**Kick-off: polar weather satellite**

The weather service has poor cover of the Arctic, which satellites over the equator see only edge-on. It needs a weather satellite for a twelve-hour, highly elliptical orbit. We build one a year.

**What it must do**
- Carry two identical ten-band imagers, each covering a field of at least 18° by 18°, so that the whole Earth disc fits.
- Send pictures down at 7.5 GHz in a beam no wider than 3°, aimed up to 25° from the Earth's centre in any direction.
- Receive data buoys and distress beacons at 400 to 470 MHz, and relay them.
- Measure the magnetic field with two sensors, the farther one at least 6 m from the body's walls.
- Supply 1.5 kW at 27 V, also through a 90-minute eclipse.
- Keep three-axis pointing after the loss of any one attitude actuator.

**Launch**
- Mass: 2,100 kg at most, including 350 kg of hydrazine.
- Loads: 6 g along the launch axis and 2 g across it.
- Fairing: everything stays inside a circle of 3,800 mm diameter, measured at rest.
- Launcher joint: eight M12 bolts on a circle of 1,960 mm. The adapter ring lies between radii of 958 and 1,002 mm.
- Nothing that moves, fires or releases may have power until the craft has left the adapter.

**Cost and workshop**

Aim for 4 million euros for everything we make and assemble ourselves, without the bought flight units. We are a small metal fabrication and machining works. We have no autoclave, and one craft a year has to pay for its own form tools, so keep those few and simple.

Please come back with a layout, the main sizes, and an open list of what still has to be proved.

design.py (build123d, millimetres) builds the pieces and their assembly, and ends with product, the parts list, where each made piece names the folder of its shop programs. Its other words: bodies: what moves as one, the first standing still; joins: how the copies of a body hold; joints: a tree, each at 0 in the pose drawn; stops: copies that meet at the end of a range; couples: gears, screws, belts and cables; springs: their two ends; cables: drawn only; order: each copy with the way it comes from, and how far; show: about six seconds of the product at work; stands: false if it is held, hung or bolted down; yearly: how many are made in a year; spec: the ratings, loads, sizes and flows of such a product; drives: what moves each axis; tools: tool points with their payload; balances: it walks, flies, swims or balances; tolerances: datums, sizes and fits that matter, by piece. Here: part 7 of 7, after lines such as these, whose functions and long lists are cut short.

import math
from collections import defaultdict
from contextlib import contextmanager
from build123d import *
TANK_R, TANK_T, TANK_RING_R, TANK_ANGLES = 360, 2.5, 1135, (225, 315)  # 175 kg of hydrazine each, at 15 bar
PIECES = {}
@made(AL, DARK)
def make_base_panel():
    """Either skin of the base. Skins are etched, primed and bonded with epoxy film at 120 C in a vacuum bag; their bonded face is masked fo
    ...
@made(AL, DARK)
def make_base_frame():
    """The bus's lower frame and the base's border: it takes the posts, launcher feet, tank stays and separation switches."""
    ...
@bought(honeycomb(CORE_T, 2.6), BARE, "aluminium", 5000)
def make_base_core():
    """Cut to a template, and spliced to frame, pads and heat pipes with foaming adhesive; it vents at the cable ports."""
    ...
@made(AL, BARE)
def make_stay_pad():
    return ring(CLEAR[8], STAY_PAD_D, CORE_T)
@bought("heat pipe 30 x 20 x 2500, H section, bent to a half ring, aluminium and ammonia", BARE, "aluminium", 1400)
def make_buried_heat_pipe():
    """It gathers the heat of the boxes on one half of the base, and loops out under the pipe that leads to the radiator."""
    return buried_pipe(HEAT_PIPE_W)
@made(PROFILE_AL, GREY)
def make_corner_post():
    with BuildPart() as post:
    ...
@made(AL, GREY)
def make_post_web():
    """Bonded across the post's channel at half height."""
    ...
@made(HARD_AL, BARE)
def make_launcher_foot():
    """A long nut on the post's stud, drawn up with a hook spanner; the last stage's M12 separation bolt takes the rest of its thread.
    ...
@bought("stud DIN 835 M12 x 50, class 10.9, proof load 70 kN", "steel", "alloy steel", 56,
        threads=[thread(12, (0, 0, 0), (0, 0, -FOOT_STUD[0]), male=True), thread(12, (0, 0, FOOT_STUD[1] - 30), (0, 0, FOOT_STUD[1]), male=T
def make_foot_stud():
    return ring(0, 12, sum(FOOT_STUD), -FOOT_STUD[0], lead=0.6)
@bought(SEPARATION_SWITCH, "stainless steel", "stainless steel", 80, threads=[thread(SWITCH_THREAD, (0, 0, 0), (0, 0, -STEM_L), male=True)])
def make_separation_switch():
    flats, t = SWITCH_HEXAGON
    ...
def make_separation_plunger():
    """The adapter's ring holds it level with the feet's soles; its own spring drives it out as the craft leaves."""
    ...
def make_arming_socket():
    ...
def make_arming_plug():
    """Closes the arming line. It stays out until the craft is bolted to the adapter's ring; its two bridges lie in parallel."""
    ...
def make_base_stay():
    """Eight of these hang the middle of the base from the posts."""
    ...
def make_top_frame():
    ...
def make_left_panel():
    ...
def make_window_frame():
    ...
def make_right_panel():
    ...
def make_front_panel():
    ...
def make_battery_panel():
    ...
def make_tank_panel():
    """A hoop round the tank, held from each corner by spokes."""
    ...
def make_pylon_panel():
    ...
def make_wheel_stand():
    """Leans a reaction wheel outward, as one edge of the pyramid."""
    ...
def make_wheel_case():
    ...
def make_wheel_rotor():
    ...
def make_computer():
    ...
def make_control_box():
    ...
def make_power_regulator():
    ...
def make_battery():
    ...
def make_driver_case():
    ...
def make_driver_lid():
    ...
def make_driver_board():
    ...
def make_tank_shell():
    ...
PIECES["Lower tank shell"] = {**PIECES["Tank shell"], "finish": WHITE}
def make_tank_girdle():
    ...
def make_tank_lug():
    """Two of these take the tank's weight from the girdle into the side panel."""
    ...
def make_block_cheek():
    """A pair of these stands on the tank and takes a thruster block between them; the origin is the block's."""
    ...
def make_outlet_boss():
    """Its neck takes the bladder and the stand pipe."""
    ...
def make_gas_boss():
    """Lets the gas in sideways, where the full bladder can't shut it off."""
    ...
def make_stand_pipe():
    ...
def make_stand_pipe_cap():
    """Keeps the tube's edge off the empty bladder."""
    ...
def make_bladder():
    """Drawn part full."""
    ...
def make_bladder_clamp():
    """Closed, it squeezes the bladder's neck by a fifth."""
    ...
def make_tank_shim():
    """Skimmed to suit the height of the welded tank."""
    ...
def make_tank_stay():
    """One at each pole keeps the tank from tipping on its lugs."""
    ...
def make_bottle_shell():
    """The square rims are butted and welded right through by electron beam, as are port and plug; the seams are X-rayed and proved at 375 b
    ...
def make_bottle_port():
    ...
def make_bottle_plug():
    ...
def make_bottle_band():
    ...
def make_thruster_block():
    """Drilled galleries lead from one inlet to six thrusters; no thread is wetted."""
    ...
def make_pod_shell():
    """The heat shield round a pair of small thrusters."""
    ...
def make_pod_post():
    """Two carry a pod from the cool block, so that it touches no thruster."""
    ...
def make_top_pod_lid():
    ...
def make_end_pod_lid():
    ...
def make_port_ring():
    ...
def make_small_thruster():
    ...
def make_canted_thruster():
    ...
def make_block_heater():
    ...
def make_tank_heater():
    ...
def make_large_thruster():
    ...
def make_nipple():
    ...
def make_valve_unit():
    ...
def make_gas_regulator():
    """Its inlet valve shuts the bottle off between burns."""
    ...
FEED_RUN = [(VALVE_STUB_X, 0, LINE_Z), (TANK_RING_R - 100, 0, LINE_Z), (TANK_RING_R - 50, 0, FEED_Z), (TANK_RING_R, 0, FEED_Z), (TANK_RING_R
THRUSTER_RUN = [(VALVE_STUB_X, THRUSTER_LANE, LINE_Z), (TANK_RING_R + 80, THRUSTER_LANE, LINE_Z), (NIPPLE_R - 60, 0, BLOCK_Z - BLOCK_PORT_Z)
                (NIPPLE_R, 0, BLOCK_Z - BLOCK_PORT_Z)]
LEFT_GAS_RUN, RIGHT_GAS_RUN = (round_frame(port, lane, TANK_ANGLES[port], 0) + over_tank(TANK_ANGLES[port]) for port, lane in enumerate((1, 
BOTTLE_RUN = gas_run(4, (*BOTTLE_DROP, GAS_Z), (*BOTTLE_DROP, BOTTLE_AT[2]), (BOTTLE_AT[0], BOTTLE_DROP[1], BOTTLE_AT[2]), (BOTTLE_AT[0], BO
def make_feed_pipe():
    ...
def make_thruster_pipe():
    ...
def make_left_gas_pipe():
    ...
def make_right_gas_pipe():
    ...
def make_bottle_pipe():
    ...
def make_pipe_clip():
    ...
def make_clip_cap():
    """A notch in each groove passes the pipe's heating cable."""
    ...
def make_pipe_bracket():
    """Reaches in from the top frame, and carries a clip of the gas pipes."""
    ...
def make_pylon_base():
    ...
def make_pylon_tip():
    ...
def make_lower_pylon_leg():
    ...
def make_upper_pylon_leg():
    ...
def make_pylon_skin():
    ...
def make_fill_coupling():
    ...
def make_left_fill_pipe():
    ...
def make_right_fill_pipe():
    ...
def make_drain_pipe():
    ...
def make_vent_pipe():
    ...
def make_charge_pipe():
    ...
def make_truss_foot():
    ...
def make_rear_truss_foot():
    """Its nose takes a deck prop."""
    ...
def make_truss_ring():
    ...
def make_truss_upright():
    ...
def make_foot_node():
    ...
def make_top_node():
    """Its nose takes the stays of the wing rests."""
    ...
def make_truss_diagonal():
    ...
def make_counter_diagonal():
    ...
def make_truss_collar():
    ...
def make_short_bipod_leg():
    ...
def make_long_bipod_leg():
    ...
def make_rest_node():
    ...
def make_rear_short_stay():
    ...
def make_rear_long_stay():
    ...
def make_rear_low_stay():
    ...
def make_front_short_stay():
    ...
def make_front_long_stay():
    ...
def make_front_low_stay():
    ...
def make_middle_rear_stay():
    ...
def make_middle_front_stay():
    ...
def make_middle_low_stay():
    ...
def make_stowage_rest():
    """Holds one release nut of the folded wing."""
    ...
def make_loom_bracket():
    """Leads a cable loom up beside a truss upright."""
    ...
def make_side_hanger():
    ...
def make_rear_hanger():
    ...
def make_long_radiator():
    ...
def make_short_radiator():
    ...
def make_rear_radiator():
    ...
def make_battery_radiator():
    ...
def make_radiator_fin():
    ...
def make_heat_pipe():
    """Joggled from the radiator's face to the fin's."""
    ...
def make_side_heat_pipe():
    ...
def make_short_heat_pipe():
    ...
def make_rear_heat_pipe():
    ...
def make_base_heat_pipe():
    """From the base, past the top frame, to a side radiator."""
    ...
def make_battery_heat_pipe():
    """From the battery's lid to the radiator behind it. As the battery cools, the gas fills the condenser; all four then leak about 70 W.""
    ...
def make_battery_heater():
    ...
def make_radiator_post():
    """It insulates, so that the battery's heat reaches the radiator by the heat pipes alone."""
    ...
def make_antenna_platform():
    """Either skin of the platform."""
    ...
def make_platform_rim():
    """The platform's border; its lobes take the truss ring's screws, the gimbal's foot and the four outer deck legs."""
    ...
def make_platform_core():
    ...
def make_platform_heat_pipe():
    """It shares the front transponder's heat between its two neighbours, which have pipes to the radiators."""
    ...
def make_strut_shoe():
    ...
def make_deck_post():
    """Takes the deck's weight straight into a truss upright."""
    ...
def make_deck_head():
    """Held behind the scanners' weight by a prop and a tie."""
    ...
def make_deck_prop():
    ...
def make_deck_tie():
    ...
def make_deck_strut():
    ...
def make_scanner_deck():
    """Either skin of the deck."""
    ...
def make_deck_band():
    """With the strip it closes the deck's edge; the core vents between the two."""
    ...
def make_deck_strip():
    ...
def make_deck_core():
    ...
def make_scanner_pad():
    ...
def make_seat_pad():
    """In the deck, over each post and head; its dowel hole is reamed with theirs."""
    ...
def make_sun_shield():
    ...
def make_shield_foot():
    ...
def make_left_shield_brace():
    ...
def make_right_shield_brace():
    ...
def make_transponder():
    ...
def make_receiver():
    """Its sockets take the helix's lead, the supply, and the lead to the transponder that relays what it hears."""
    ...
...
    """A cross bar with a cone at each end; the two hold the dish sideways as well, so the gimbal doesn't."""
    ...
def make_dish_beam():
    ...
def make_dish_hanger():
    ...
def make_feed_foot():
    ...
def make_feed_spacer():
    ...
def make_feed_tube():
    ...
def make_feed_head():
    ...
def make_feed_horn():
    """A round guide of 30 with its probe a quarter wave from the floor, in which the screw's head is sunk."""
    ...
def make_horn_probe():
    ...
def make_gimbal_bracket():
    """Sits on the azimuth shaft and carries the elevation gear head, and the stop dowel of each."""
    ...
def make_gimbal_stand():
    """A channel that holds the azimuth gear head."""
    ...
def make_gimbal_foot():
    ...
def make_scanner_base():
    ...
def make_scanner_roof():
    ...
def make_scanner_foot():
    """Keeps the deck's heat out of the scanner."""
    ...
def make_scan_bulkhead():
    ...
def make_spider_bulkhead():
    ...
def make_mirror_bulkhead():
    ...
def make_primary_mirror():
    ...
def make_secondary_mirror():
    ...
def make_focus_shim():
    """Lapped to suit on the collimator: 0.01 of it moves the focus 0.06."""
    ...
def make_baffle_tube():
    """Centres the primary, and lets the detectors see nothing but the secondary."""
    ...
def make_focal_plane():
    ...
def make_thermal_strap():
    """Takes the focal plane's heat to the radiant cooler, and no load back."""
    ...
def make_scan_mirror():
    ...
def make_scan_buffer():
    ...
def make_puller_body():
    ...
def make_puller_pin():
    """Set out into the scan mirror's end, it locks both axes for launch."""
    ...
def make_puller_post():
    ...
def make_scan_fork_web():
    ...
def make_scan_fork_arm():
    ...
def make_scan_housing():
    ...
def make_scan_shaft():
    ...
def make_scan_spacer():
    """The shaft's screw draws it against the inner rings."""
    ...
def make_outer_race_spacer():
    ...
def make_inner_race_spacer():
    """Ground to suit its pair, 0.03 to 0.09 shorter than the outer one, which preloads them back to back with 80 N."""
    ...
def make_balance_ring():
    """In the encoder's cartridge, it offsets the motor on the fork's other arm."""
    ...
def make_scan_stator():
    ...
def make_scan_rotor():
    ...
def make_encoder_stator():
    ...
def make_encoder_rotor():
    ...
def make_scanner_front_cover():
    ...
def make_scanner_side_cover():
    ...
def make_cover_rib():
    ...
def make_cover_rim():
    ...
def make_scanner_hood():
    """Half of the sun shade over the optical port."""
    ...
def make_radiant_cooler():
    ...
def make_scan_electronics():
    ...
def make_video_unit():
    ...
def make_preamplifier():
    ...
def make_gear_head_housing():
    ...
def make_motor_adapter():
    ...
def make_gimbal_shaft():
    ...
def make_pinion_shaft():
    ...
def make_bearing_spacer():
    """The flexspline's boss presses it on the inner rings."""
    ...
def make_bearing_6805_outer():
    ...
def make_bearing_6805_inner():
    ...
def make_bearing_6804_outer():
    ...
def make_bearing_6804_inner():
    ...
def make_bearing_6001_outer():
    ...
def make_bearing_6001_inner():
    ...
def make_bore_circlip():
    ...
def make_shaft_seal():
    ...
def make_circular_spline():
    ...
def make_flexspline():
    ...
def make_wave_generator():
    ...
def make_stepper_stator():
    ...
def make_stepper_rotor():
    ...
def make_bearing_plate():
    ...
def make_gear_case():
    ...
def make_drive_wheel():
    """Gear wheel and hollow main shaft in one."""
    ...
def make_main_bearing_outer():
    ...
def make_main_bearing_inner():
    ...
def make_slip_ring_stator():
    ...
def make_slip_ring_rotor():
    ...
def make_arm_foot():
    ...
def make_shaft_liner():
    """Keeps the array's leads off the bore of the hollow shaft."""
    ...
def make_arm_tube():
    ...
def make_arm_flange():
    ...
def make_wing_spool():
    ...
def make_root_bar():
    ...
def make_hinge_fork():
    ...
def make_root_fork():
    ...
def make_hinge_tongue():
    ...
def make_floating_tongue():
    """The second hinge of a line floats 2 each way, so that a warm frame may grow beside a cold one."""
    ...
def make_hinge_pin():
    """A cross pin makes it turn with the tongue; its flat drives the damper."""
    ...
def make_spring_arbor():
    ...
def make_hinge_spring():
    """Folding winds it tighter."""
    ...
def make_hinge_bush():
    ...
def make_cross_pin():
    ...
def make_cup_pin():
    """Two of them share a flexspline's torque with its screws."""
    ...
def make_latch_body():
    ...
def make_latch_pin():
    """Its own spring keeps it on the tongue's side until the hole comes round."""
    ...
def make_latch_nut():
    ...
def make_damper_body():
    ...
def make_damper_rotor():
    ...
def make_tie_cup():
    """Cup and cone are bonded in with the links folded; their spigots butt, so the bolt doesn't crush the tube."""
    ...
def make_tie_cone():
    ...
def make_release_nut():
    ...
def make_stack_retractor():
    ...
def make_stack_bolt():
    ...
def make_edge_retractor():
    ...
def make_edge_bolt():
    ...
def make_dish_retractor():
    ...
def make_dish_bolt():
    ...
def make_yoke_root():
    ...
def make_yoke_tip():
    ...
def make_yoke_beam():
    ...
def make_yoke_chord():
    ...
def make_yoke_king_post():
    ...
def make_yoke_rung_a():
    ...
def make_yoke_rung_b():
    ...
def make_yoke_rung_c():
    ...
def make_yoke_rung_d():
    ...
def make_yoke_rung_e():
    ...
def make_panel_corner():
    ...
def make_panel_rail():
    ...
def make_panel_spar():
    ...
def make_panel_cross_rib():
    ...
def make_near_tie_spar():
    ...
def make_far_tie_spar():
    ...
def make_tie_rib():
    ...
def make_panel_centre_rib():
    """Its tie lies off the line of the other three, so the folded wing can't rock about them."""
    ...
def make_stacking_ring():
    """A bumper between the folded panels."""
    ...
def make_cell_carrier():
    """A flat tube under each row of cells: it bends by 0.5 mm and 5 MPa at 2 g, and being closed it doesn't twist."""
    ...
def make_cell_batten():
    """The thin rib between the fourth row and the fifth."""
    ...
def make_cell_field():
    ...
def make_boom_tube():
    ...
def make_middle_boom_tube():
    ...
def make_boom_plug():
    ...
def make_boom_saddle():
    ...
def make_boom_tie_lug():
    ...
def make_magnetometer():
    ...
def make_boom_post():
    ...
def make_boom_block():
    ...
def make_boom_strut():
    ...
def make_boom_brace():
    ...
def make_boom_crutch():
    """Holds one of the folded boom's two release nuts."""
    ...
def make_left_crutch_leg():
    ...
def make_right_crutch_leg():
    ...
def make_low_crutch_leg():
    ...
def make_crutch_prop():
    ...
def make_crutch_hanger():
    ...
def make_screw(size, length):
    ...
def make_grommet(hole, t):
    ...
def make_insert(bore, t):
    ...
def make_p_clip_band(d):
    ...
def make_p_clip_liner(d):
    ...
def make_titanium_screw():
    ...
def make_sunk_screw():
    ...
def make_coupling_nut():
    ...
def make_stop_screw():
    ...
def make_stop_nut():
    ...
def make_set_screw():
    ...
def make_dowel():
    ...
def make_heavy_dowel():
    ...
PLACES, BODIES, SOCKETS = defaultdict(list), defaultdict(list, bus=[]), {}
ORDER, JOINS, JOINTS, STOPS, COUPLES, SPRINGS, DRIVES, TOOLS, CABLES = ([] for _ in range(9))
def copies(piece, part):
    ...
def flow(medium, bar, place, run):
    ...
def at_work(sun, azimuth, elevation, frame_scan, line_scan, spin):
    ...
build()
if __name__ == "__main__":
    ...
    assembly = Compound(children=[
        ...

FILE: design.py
        *copies("Separation plunger", make_separation_plunger()),  # Separation plunger
        *copies("Arming socket", make_arming_socket()),  # Arming socket
        *copies("Arming plug", make_arming_plug()),  # Arming plug
        *copies("Base stay", make_base_stay()),  # Base stay
        *copies("Top frame", make_top_frame()),  # Top frame
        *copies("Left panel", make_left_panel()),  # Left panel
        *copies("Window frame", make_window_frame()),  # Window frame
        *copies("Right panel", make_right_panel()),  # Right panel
        *copies("Front panel", make_front_panel()),  # Front panel
        *copies("Battery panel", make_battery_panel()),  # Battery panel
        *copies("Tank panel", make_tank_panel()),  # Tank panel
        *copies("Pylon panel", make_pylon_panel()),  # Pylon panel
        *copies("Wheel stand", make_wheel_stand()),  # Wheel stand
        *copies("Wheel case", make_wheel_case()),  # Wheel case
        *copies("Wheel rotor", make_wheel_rotor()),  # Wheel rotor
        *copies("Computer", make_computer()),  # Computer
        *copies("Control box", make_control_box()),  # Control box
        *copies("Power regulator", make_power_regulator()),  # Power regulator
        *copies("Battery", make_battery()),  # Battery
        *copies("Driver case", make_driver_case()),  # Driver case
        *copies("Driver lid", make_driver_lid()),  # Driver lid
        *copies("Driver board", make_driver_board()),  # Driver board
        *copies("Tank shell", make_tank_shell()),  # Tank shell
        *copies("Lower tank shell", make_tank_shell()),  # Lower tank shell
        *copies("Tank girdle", make_tank_girdle()),  # Tank girdle
        *copies("Tank lug", make_tank_lug()),  # Tank lug
        *copies("Block cheek", make_block_cheek()),  # Block cheek
        *copies("Outlet boss", make_outlet_boss()),  # Outlet boss
        *copies("Gas boss", make_gas_boss()),  # Gas boss
        *copies("Stand pipe", make_stand_pipe()),  # Stand pipe
        *copies("Stand pipe cap", make_stand_pipe_cap()),  # Stand pipe cap
        *copies("Bladder", make_bladder()),  # Bladder
        *copies("Bladder clamp", make_bladder_clamp()),  # Bladder clamp
        *copies("Tank shim", make_tank_shim()),  # Tank shim
        *copies("Tank stay", make_tank_stay()),  # Tank stay
        *copies("Bottle shell", make_bottle_shell()),  # Bottle shell
        *copies("Bottle port", make_bottle_port()),  # Bottle port
        *copies("Bottle plug", make_bottle_plug()),  # Bottle plug
        *copies("Bottle band", make_bottle_band()),  # Bottle band
        *copies("Thruster block", make_thruster_block()),  # Thruster block
        *copies("Pod shell", make_pod_shell()),  # Pod shell
        *copies("Pod post", make_pod_post()),  # Pod post
        *copies("Top pod lid", make_top_pod_lid()),  # Top pod lid
        *copies("End pod lid", make_end_pod_lid()),  # End pod lid
        *copies("Port ring", make_port_ring()),  # Port ring
        *copies("Small thruster", make_small_thruster()),  # Small thruster
        *copies("Canted thruster", make_canted_thruster()),  # Canted thruster
        *copies("Block heater", make_block_heater()),  # Block heater
        *copies("Tank heater", make_tank_heater()),  # Tank heater
        *copies("Large thruster", make_large_thruster()),  # Large thruster
        *copies("Nipple", make_nipple()),  # Nipple
        *copies("Valve unit", make_valve_unit()),  # Valve unit
        *copies("Gas regulator", make_gas_regulator()),  # Gas regulator
        *copies("Feed pipe", make_feed_pipe()),  # Feed pipe
        *copies("Thruster pipe", make_thruster_pipe()),  # Thruster pipe
        *copies("Left gas pipe", make_left_gas_pipe()),  # Left gas pipe
        *copies("Right gas pipe", make_right_gas_pipe()),  # Right gas pipe
        *copies("Bottle pipe", make_bottle_pipe()),  # Bottle pipe
        *copies("Pipe clip", make_pipe_clip()),  # Pipe clip
        *copies("Clip cap", make_clip_cap()),  # Clip cap
        *copies("Pipe bracket", make_pipe_bracket()),  # Pipe bracket
        *copies("Pylon base", make_pylon_base()),  # Pylon base
        *copies("Pylon tip", make_pylon_tip()),  # Pylon tip
        *copies("Lower pylon leg", make_lower_pylon_leg()),  # Lower pylon leg
        *copies("Upper pylon leg", make_upper_pylon_leg()),  # Upper pylon leg
        *copies("Pylon skin", make_pylon_skin()),  # Pylon skin
        *copies("Fill coupling", make_fill_coupling()),  # Fill coupling
        *copies("Left fill pipe", make_left_fill_pipe()),  # Left fill pipe
        *copies("Right fill pipe", make_right_fill_pipe()),  # Right fill pipe
        *copies("Drain pipe", make_drain_pipe()),  # Drain pipe
        *copies("Vent pipe", make_vent_pipe()),  # Vent pipe
        *copies("Charge pipe", make_charge_pipe()),  # Charge pipe
        *copies("Truss foot", make_truss_foot()),  # Truss foot
        *copies("Rear truss foot", make_rear_truss_foot()),  # Rear truss foot
        *copies("Truss ring", make_truss_ring()),  # Truss ring
        *copies("Truss upright", make_truss_upright()),  # Truss upright
        *copies("Foot node", make_foot_node()),  # Foot node
        *copies("Top node", make_top_node()),  # Top node
        *copies("Truss diagonal", make_truss_diagonal()),  # Truss diagonal
        *copies("Counter diagonal", make_counter_diagonal()),  # Counter diagonal
        *copies("Truss collar", make_truss_collar()),  # Truss collar
        *copies("Short bipod leg", make_short_bipod_leg()),  # Short bipod leg
        *copies("Long bipod leg", make_long_bipod_leg()),  # Long bipod leg
        *copies("Rest node", make_rest_node()),  # Rest node
        *copies("Rear short stay", make_rear_short_stay()),  # Rear short stay
        *copies("Rear long stay", make_rear_long_stay()),  # Rear long stay
        *copies("Rear low stay", make_rear_low_stay()),  # Rear low stay
        *copies("Front short stay", make_front_short_stay()),  # Front short stay
        *copies("Front long stay", make_front_long_stay()),  # Front long stay
        *copies("Front low stay", make_front_low_stay()),  # Front low stay
        *copies("Middle rear stay", make_middle_rear_stay()),  # Middle rear stay
        *copies("Middle front stay", make_middle_front_stay()),  # Middle front stay
        *copies("Middle low stay", make_middle_low_stay()),  # Middle low stay
        *copies("Stowage rest", make_stowage_rest()),  # Stowage rest
        *copies("Loom bracket", make_loom_bracket()),  # Loom bracket
        *copies("Side hanger", make_side_hanger()),  # Side hanger
        *copies("Rear hanger", make_rear_hanger()),  # Rear hanger
        *copies("Long radiator", make_long_radiator()),  # Long radiator
        *copies("Short radiator", make_short_radiator()),  # Short radiator
        *copies("Rear radiator", make_rear_radiator()),  # Rear radiator
        *copies("Battery radiator", make_battery_radiator()),  # Battery radiator
        *copies("Radiator fin", make_radiator_fin()),  # Radiator fin
        *copies("Heat pipe", make_heat_pipe()),  # Heat pipe
        *copies("Side heat pipe", make_side_heat_pipe()),  # Side heat pipe
        *copies("Short heat pipe", make_short_heat_pipe()),  # Short heat pipe
        *copies("Rear heat pipe", make_rear_heat_pipe()),  # Rear heat pipe
        *copies("Base heat pipe", make_base_heat_pipe()),  # Base heat pipe
        *copies("Battery heat pipe", make_battery_heat_pipe()),  # Battery heat pipe
        *copies("Battery heater", make_battery_heater()),  # Battery heater
        *copies("Radiator post", make_radiator_post()),  # Radiator post
        *copies("Antenna platform", make_antenna_platform()),  # Antenna platform
        *copies("Platform rim", make_platform_rim()),  # Platform rim
        *copies("Platform core", make_platform_core()),  # Platform core
        *copies("Platform heat pipe", make_platform_heat_pipe()),  # Platform heat pipe
        *copies("Strut shoe", make_strut_shoe()),  # Strut shoe
        *copies("Deck post", make_deck_post()),  # Deck post
        *copies("Deck head", make_deck_head()),  # Deck head
        *copies("Deck prop", make_deck_prop()),  # Deck prop
        *copies("Deck tie", make_deck_tie()),  # Deck tie
        *copies("Deck strut", make_deck_strut()),  # Deck strut
        *copies("Scanner deck", make_scanner_deck()),  # Scanner deck
        *copies("Deck band", make_deck_band()),  # Deck band
        *copies("Deck strip", make_deck_strip()),  # Deck strip
        *copies("Deck core", make_deck_core()),  # Deck core
        *copies("Scanner pad", make_scanner_pad()),  # Scanner pad
        *copies("Seat pad", make_seat_pad()),  # Seat pad
        *copies("Sun shield", make_sun_shield()),  # Sun shield
        *copies("Shield foot", make_shield_foot()),  # Shield foot
        *copies("Left shield brace", make_left_shield_brace()),  # Left shield brace
        *copies("Right shield brace", make_right_shield_brace()),  # Right shield brace
        *copies("Transponder", make_transponder()),  # Transponder
        *copies("Receiver", make_receiver()),  # Receiver
        *copies("Gyro", make_gyro()),  # Gyro
        *copies("Particle counter", make_particle_counter()),  # Particle counter
        *copies("Plasma sensor", make_plasma_sensor()),  # Plasma sensor
        *copies("Star tracker", make_star_tracker()),  # Star tracker
        *copies("Tracker wedge", make_tracker_wedge()),  # Tracker wedge
        *copies("Spectrometer", make_spectrometer()),  # Spectrometer
        *copies("Spectrometer foot", make_spectrometer_foot()),  # Spectrometer foot
        *copies("Antenna tube", make_antenna_tube()),  # Antenna tube
        *copies("Helix wire", make_helix_wire()),  # Helix wire
        *copies("Helix tag", make_helix_tag()),  # Helix tag
        *copies("Antenna pedestal", make_antenna_pedestal()),  # Antenna pedestal
        *copies("Antenna collar", make_antenna_collar()),  # Antenna collar
        *copies("Feed through", make_feed_through()),  # Feed through
        *copies("Short stud mount", make_short_stud_mount()),  # Short stud mount
        *copies("Middle stud mount", make_middle_stud_mount()),  # Middle stud mount
        *copies("Long stud mount", make_long_stud_mount()),  # Long stud mount
        *copies("Rod insulator", make_rod_insulator()),  # Rod insulator
        *copies("Cone insulator", make_cone_insulator()),  # Cone insulator
        *copies("Antenna flange", make_antenna_flange()),  # Antenna flange
        *copies("Antenna screen", make_antenna_screen()),  # Antenna screen
        *copies("Antenna probe", make_antenna_probe()),  # Antenna probe
        *copies("Rod antenna", make_rod_antenna()),  # Rod antenna
        *copies("Deck rod antenna", make_rod_antenna()),  # Deck rod antenna
        *copies("Rod plug", make_rod_plug()),  # Rod plug
        *copies("Rod outrigger", make_rod_outrigger()),  # Rod outrigger
        *copies("Rod screen", make_rod_screen()),  # Rod screen
        *copies("Rod foot", make_rod_foot()),  # Rod foot
        *copies("Rod balun", make_rod_balun()),  # Rod balun
        *copies("Low mast", make_low_mast()),  # Low mast
        *copies("High mast", make_high_mast()),  # High mast
        *copies("Mast collar", make_mast_collar()),  # Mast collar
        *copies("Mast brace", make_mast_brace()),  # Mast brace
        *copies("Mast head", make_mast_head()),  # Mast head
        *copies("Mast cap", make_mast_cap()),  # Mast cap
        *copies("Cone screen", make_cone_screen()),  # Cone screen

        *copies("Cone antenna", make_cone_antenna()),  # Cone antenna
        *copies("Outboard foot", make_outboard_foot()),  # Outboard foot
        *copies("Outboard arm", make_outboard_arm()),  # Outboard arm
        *copies("Outboard brace", make_outboard_brace()),  # Outboard brace
        *copies("Outboard tip", make_outboard_tip()),  # Outboard tip
        *copies("Sensor post", make_sensor_post()),  # Sensor post
        *copies("Sensor plate", make_sensor_plate()),  # Sensor plate
        *copies("Sun sensor", make_sun_sensor()),  # Sun sensor
        *copies("Antenna spur", make_antenna_spur()),  # Antenna spur
        *copies("Antenna stem", make_antenna_stem()),  # Antenna stem
        *copies("Sensor arm", make_sensor_arm()),  # Sensor arm
        *copies("Dish", make_dish()),  # Dish
        *copies("Dish core", make_dish_core()),  # Dish core
        *copies("Dish spacer", make_dish_spacer()),  # Dish spacer
        *copies("Dish washer", make_dish_washer()),  # Dish washer
        *copies("Dish hub", make_dish_hub()),  # Dish hub
        *copies("Dish arm", make_dish_arm()),  # Dish arm
        *copies("Dish lock lug", make_dish_lock_lug()),  # Dish lock lug
        *copies("Dish beam", make_dish_beam()),  # Dish beam
        *copies("Dish hanger", make_dish_hanger()),  # Dish hanger
        *copies("Feed foot", make_feed_foot()),  # Feed foot
        *copies("Feed spacer", make_feed_spacer()),  # Feed spacer
        *copies("Feed tube", make_feed_tube()),  # Feed tube
        *copies("Feed head", make_feed_head()),  # Feed head
        *copies("Feed horn", make_feed_horn()),  # Feed horn
        *copies("Horn probe", make_horn_probe()),  # Horn probe
        *copies("Gimbal bracket", make_gimbal_bracket()),  # Gimbal bracket
        *copies("Gimbal stand", make_gimbal_stand()),  # Gimbal stand
        *copies("Gimbal foot", make_gimbal_foot()),  # Gimbal foot
        *copies("Scanner base", make_scanner_base()),  # Scanner base
        *copies("Scanner roof", make_scanner_roof()),  # Scanner roof
        *copies("Scanner foot", make_scanner_foot()),  # Scanner foot
        *copies("Scan bulkhead", make_scan_bulkhead()),  # Scan bulkhead
        *copies("Spider bulkhead", make_spider_bulkhead()),  # Spider bulkhead
        *copies("Mirror bulkhead", make_mirror_bulkhead()),  # Mirror bulkhead
        *copies("Primary mirror", make_primary_mirror()),  # Primary mirror
        *copies("Secondary mirror", make_secondary_mirror()),  # Secondary mirror
        *copies("Focus shim", make_focus_shim()),  # Focus shim
        *copies("Baffle tube", make_baffle_tube()),  # Baffle tube
        *copies("Focal plane", make_focal_plane()),  # Focal plane
        *copies("Thermal strap", make_thermal_strap()),  # Thermal strap
        *copies("Scan mirror", make_scan_mirror()),  # Scan mirror
        *copies("Scan buffer", make_scan_buffer()),  # Scan buffer
        *copies("Puller body", make_puller_body()),  # Puller body
        *copies("Puller pin", make_puller_pin()),  # Puller pin
        *copies("Puller post", make_puller_post()),  # Puller post
        *copies("Scan fork web", make_scan_fork_web()),  # Scan fork web
        *copies("Scan fork arm", make_scan_fork_arm()),  # Scan fork arm
        *copies("Scan housing", make_scan_housing()),  # Scan housing
        *copies("Scan shaft", make_scan_shaft()),  # Scan shaft
        *copies("Scan spacer", make_scan_spacer()),  # Scan spacer
        *copies("Outer race spacer", make_outer_race_spacer()),  # Outer race spacer
        *copies("Inner race spacer", make_inner_race_spacer()),  # Inner race spacer
        *copies("Balance ring", make_balance_ring()),  # Balance ring
        *copies("Scan stator", make_scan_stator()),  # Scan stator
        *copies("Scan rotor", make_scan_rotor()),  # Scan rotor
        *copies("Encoder stator", make_encoder_stator()),  # Encoder stator
        *copies("Encoder rotor", make_encoder_rotor()),  # Encoder rotor
        *copies("Scanner front cover", make_scanner_front_cover()),  # Scanner front cover
        *copies("Scanner side cover", make_scanner_side_cover()),  # Scanner side cover
        *copies("Cover rib", make_cover_rib()),  # Cover rib
        *copies("Cover rim", make_cover_rim()),  # Cover rim
        *copies("Scanner hood", make_scanner_hood()),  # Scanner hood
        *copies("Radiant cooler", make_radiant_cooler()),  # Radiant cooler
        *copies("Scan electronics", make_scan_electronics()),  # Scan electronics
        *copies("Video unit", make_video_unit()),  # Video unit
        *copies("Preamplifier", make_preamplifier()),  # Preamplifier
        *copies("Gear head housing", make_gear_head_housing()),  # Gear head housing
        *copies("Motor adapter", make_motor_adapter()),  # Motor adapter
        *copies("Gimbal shaft", make_gimbal_shaft()),  # Gimbal shaft
        *copies("Pinion shaft", make_pinion_shaft()),  # Pinion shaft
        *copies("Bearing spacer", make_bearing_spacer()),  # Bearing spacer
        *copies("Bearing 6805 outer", make_bearing_6805_outer()),  # Bearing 6805 outer
        *copies("Bearing 6805 inner", make_bearing_6805_inner()),  # Bearing 6805 inner
        *copies("Bearing 6804 outer", make_bearing_6804_outer()),  # Bearing 6804 outer
        *copies("Bearing 6804 inner", make_bearing_6804_inner()),  # Bearing 6804 inner
        *copies("Bearing 6001 outer", make_bearing_6001_outer()),  # Bearing 6001 outer
        *copies("Bearing 6001 inner", make_bearing_6001_inner()),  # Bearing 6001 inner
        *copies("Bore circlip", make_bore_circlip()),  # Bore circlip
        *copies("Shaft seal", make_shaft_seal()),  # Shaft seal
        *copies("Circular spline", make_circular_spline()),  # Circular spline
        *copies("Flexspline", make_flexspline()),  # Flexspline
        *copies("Wave generator", make_wave_generator()),  # Wave generator
        *copies("Stepper stator", make_stepper_stator()),  # Stepper stator
        *copies("Stepper rotor", make_stepper_rotor()),  # Stepper rotor
        *copies("Bearing plate", make_bearing_plate()),  # Bearing plate
        *copies("Gear case", make_gear_case()),  # Gear case
        *copies("Drive wheel", make_drive_wheel()),  # Drive wheel
        *copies("Main bearing outer", make_main_bearing_outer()),  # Main bearing outer
        *copies("Main bearing inner", make_main_bearing_inner()),  # Main bearing inner
        *copies("Slip ring stator", make_slip_ring_stator()),  # Slip ring stator
        *copies("Slip ring rotor", make_slip_ring_rotor()),  # Slip ring rotor
        *copies("Arm foot", make_arm_foot()),  # Arm foot
        *copies("Shaft liner", make_shaft_liner()),  # Shaft liner
        *copies("Arm tube", make_arm_tube()),  # Arm tube
        *copies("Arm flange", make_arm_flange()),  # Arm flange
        *copies("Wing spool", make_wing_spool()),  # Wing spool
        *copies("Root bar", make_root_bar()),  # Root bar
        *copies("Hinge fork", make_hinge_fork()),  # Hinge fork
        *copies("Root fork", make_root_fork()),  # Root fork
        *copies("Hinge tongue", make_hinge_tongue()),  # Hinge tongue
        *copies("Floating tongue", make_floating_tongue()),  # Floating tongue
        *copies("Hinge pin", make_hinge_pin()),  # Hinge pin
        *copies("Spring arbor", make_spring_arbor()),  # Spring arbor
        *copies("Hinge spring", make_hinge_spring()),  # Hinge spring
        *copies("Hinge bush", make_hinge_bush()),  # Hinge bush
        *copies("Cross pin", make_cross_pin()),  # Cross pin
        *copies("Cup pin", make_cup_pin()),  # Cup pin
        *copies("Latch body", make_latch_body()),  # Latch body
        *copies("Latch pin", make_latch_pin()),  # Latch pin
        *copies("Latch nut", make_latch_nut()),  # Latch nut
        *copies("Damper body", make_damper_body()),  # Damper body
        *copies("Damper rotor", make_damper_rotor()),  # Damper rotor
        *copies("Tie cup", make_tie_cup()),  # Tie cup
        *copies("Tie cone", make_tie_cone()),  # Tie cone
        *copies("Release nut", make_release_nut()),  # Release nut
        *copies("Stack retractor", make_stack_retractor()),  # Stack retractor
        *copies("Stack bolt", make_stack_bolt()),  # Stack bolt
        *copies("Edge retractor", make_edge_retractor()),  # Edge retractor
        *copies("Edge bolt", make_edge_bolt()),  # Edge bolt
        *copies("Dish retractor", make_dish_retractor()),  # Dish retractor
        *copies("Dish bolt", make_dish_bolt()),  # Dish bolt
        *copies("Yoke root", make_yoke_root()),  # Yoke root
        *copies("Yoke tip", make_yoke_tip()),  # Yoke tip
        *copies("Yoke beam", make_yoke_beam()),  # Yoke beam
        *copies("Yoke chord", make_yoke_chord()),  # Yoke chord
        *copies("Yoke king post", make_yoke_king_post()),  # Yoke king post
        *copies("Yoke rung a", make_yoke_rung_a()),  # Yoke rung a
        *copies("Yoke rung b", make_yoke_rung_b()),  # Yoke rung b
        *copies("Yoke rung c", make_yoke_rung_c()),  # Yoke rung c
        *copies("Yoke rung d", make_yoke_rung_d()),  # Yoke rung d
        *copies("Yoke rung e", make_yoke_rung_e()),  # Yoke rung e
        *copies("Panel corner", make_panel_corner()),  # Panel corner
        *copies("Panel rail", make_panel_rail()),  # Panel rail
        *copies("Panel spar", make_panel_spar()),  # Panel spar
        *copies("Panel cross rib", make_panel_cross_rib()),  # Panel cross rib
        *copies("Panel centre rib", make_panel_centre_rib()),  # Panel centre rib
        *copies("Near tie spar", make_near_tie_spar()),  # Near tie spar
        *copies("Far tie spar", make_far_tie_spar()),  # Far tie spar
        *copies("Tie rib", make_tie_rib()),  # Tie rib
        *copies("Stacking ring", make_stacking_ring()),  # Stacking ring
        *copies("Cell carrier", make_cell_carrier()),  # Cell carrier
        *copies("Cell batten", make_cell_batten()),  # Cell batten
        *copies("Cell field", make_cell_field()),  # Cell field
        *copies("Boom tube", make_boom_tube()),  # Boom tube
        *copies("Middle boom tube", make_middle_boom_tube()),  # Middle boom tube
        *copies("Boom plug", make_boom_plug()),  # Boom plug
        *copies("Boom saddle", make_boom_saddle()),  # Boom saddle
        *copies("Boom tie lug", make_boom_tie_lug()),  # Boom tie lug
        *copies("Magnetometer", make_magnetometer()),  # Magnetometer
        *copies("Boom post", make_boom_post()),  # Boom post
        *copies("Boom block", make_boom_block()),  # Boom block
        *copies("Boom strut", make_boom_strut()),  # Boom strut
        *copies("Boom brace", make_boom_brace()),  # Boom brace
        *copies("Boom crutch", make_boom_crutch()),  # Boom crutch
        *copies("Left crutch leg", make_left_crutch_leg()),  # Left crutch leg
        *copies("Right crutch leg", make_right_crutch_leg()),  # Right crutch leg
        *copies("Low crutch leg", make_low_crutch_leg()),  # Low crutch leg
        *copies("Crutch prop", make_crutch_prop()),  # Crutch prop
        *copies("Crutch hanger", make_crutch_hanger()),  # Crutch hanger
        *copies("Titanium screw", make_titanium_screw()),  # Titanium screw
        *copies("Sunk screw", make_sunk_screw()),  # Sunk screw
        *copies("Coupling nut", make_coupling_nut()),  # Coupling nut
        *copies("Stop screw", make_stop_screw()),  # Stop screw
        *copies("Stop nut", make_stop_nut()),  # Stop nut
        *copies("Set screw", make_set_screw()),  # Set screw
        *copies("Dowel", make_dowel()),  # Dowel
        *copies("Heavy dowel", make_heavy_dowel()),  # Heavy dowel
        *copies("Grommet 50x15", make_grommet(50, 15)),  # Grommet 50x15
        *copies("P clip band 16", make_p_clip_band(16)),  # P clip band 16
        *copies("P clip liner 16", make_p_clip_liner(16)),  # P clip liner 16
        *copies("P clip band 6", make_p_clip_band(6)),  # P clip band 6
        *copies("P clip liner 6", make_p_clip_liner(6)),  # P clip liner 6
        *copies("Grommet 28x3", make_grommet(28, 3)),  # Grommet 28x3
        *copies("Grommet 50x8", make_grommet(50, 8)),  # Grommet 50x8
        *copies("Grommet 50x22", make_grommet(50, 22)),  # Grommet 50x22
        *copies("Grommet 50x42", make_grommet(50, 42)),  # Grommet 50x42
        *copies("Grommet 28x15", make_grommet(28, 15)),  # Grommet 28x15
        *copies("Insert M5x22", make_insert(5, 22)),  # Insert M5x22
        *copies("Insert M6x22", make_insert(6, 22)),  # Insert M6x22
        *copies("Insert M6x42", make_insert(6, 42)),  # Insert M6x42
        *copies("Insert 6.6x22", make_insert(6.6, 22)),  # Insert 6.6x22
        *copies("Insert 6.6x42", make_insert(6.6, 42)),  # Insert 6.6x42
        *copies("Insert 9x42", make_insert(9, 42)),  # Insert 9x42
        *copies("Insert 13.5x22", make_insert(13.5, 22)),  # Insert 13.5x22
        *copies("Insert 13.5x42", make_insert(13.5, 42)),  # Insert 13.5x42
        *copies("Screw M3x10", make_screw(3, 10)),  # Screw M3x10
        *copies("Screw M3x25", make_screw(3, 25)),  # Screw M3x25
        *copies("Screw M4x10", make_screw(4, 10)),  # Screw M4x10
        *copies("Screw M4x12", make_screw(4, 12)),  # Screw M4x12
        *copies("Screw M4x16", make_screw(4, 16)),  # Screw M4x16
        *copies("Screw M4x20", make_screw(4, 20)),  # Screw M4x20
        *copies("Screw M4x25", make_screw(4, 25)),  # Screw M4x25
        *copies("Screw M4x35", make_screw(4, 35)),  # Screw M4x35
        *copies("Screw M5x12", make_screw(5, 12)),  # Screw M5x12
        *copies("Screw M5x20", make_screw(5, 20)),  # Screw M5x20
        *copies("Screw M5x30", make_screw(5, 30)),  # Screw M5x30
        *copies("Screw M5x50", make_screw(5, 50)),  # Screw M5x50
        *copies("Screw M5x65", make_screw(5, 65)),  # Screw M5x65
        *copies("Screw M6x12", make_screw(6, 12)),  # Screw M6x12
        *copies("Screw M6x14", make_screw(6, 14)),  # Screw M6x14
        *copies("Screw M6x16", make_screw(6, 16)),  # Screw M6x16
        *copies("Screw M6x18", make_screw(6, 18)),  # Screw M6x18
        *copies("Screw M6x20", make_screw(6, 20)),  # Screw M6x20
        *copies("Screw M6x30", make_screw(6, 30)),  # Screw M6x30
        *copies("Screw M6x45", make_screw(6, 45)),  # Screw M6x45
        *copies("Screw M6x55", make_screw(6, 55)),  # Screw M6x55
        *copies("Screw M6x80", make_screw(6, 80)),  # Screw M6x80
        *copies("Screw M6x150", make_screw(6, 150)),  # Screw M6x150
        *copies("Screw M8x20", make_screw(8, 20)),  # Screw M8x20
        *copies("Screw M8x30", make_screw(8, 30)),  # Screw M8x30
        *copies("Screw M8x35", make_screw(8, 35)),  # Screw M8x35
        *copies("Screw M8x40", make_screw(8, 40)),  # Screw M8x40
        *copies("Screw M8x45", make_screw(8, 45)),  # Screw M8x45
        *copies("Screw M8x70", make_screw(8, 70)),  # Screw M8x70
        *copies("Screw M8x120", make_screw(8, 120)),  # Screw M8x120
        *copies("Screw M12x30", make_screw(12, 30)),  # Screw M12x30
        *copies("Screw M12x35", make_screw(12, 35)),  # Screw M12x35
        *copies("Screw M12x65", make_screw(12, 65)),  # Screw M12x65
    ])

product = {
    "name": "Arktika-M weather satellite",
    "yearly": 1,

    "pieces": PIECES,
    "bodies": dict(BODIES),
    "joins": JOINS,
    "joints": JOINTS,
    "stops": STOPS,
    "couples": COUPLES,
    "springs": SPRINGS,
    "drives": DRIVES,
    "tools": TOOLS,
    # Supply: 24 cell fields (34 V, 39 A a wing) feed the regulator through the slip rings; it floats the 140 Ah battery and gives one
    #   27 V 100 A rail, fused, to the ring of control boxes. Each box switches and fuses its loads, 1.5 kW in all.
    # Arming: the two contacts of a separation switch lie in series, and either switch closes the regulator's arming switch once the craft is free.
    #   The arming plug lies in series with both. The ring carries the armed line to a relay in each control box, which feeds the reaction wheels,
    #   all valves and the video units, with what hangs on these; heaters are fed ahead of it.
    # Wing steppers (0.6 A) and dish steppers (1.6 A) with their encoders: plugs "motor a" and "motor b" of the two driver boards (27 V 4 A from
    #   boxes 3 and 5, 5 V made on board). The regulator's arming switch breaks their motor current at plug "arm".
    # Reaction wheels (3 A, own drivers) and thruster valves: boxes 1, 3, 5, 7. Valve unit, sun sensors, receiver: box 2. Transponders (16 A): box 6.
    # Scanners: boxes 1 and 6 feed the video units, and these the focal planes, preamplifiers and servo units; a servo unit drives two scan motors (5 A)
    #   and reads their encoders. Trackers: box 7. Gyro: box 6. Particle sensors: boxes 1 and 3. Magnetometers: computer and box 5.
    # Release nuts (3 A pulses, dead until the arming switch closes): right wing box 6, left wing box 3, boom and dish box 5. Pin pullers (1 A): the servo units.
    # Heaters, each behind its thermostat: tanks (30 W) boxes 3 and 5, blocks (10 W) on the thrusters' cables, lines (24 W) from the valve unit. Gas valve: box 2.
    #   The battery's two (60 W each) hang on the regulator. Signal: helix to receiver, receiver to transponder 1.
    "cables": CABLES,
    "order": ORDER,
    "tolerances": {"together": [  # dowel holes that are reamed through both pieces, screwed together
        *[["Corner post", f"{kind} panel"] for kind in ("Left", "Right", "Front", "Battery", "Tank", "Pylon")],
        *[["Scanner base", f"{kind} bulkhead"] for kind in ("Scan", "Spider", "Mirror")],
        *[["Seat pad", f"Deck {kind}"] for kind in ("post", "head")],
    ]},
    "balances": True,  # it flies free
    "stands": False,
    "show": [
        {"move": at_work(sun=-60, azimuth=25, elevation=25, frame_scan=10, line_scan=5, spin=720), "seconds": 2},
        {"move": at_work(sun=130, azimuth=-25, elevation=-10, frame_scan=-10, line_scan=-5, spin=1800), "seconds": 3},
        {"move": at_work(sun=0, azimuth=0, elevation=0, frame_scan=0, line_scan=0, spin=2520), "seconds": 2},
    ],
    "spec": {
        "grams": 1750000,  # 2100 kg at launch, less an estimated 350 kg of hydrazine
        "volts": 27,
        "mates": [["Launcher foot-1", "M12"]],
        "loads": [{"in": "Tank shell-1", "bar": 15}, {"in": "Bottle shell-1", "bar": 250}],
        "flows": [  # pipe by pipe; the valves between them are inside bought units
            flow("helium", 250, Pos(), BOTTLE_RUN[::-1]),
            flow("helium", 15, Pos(), LEFT_GAS_RUN),
            flow("hydrazine", 15, Rot(0, 0, TANK_ANGLES[0]), FEED_RUN[::-1]),
            flow("hydrazine", 15, Rot(0, 0, TANK_ANGLES[0]), THRUSTER_RUN),
        ],
    },
}
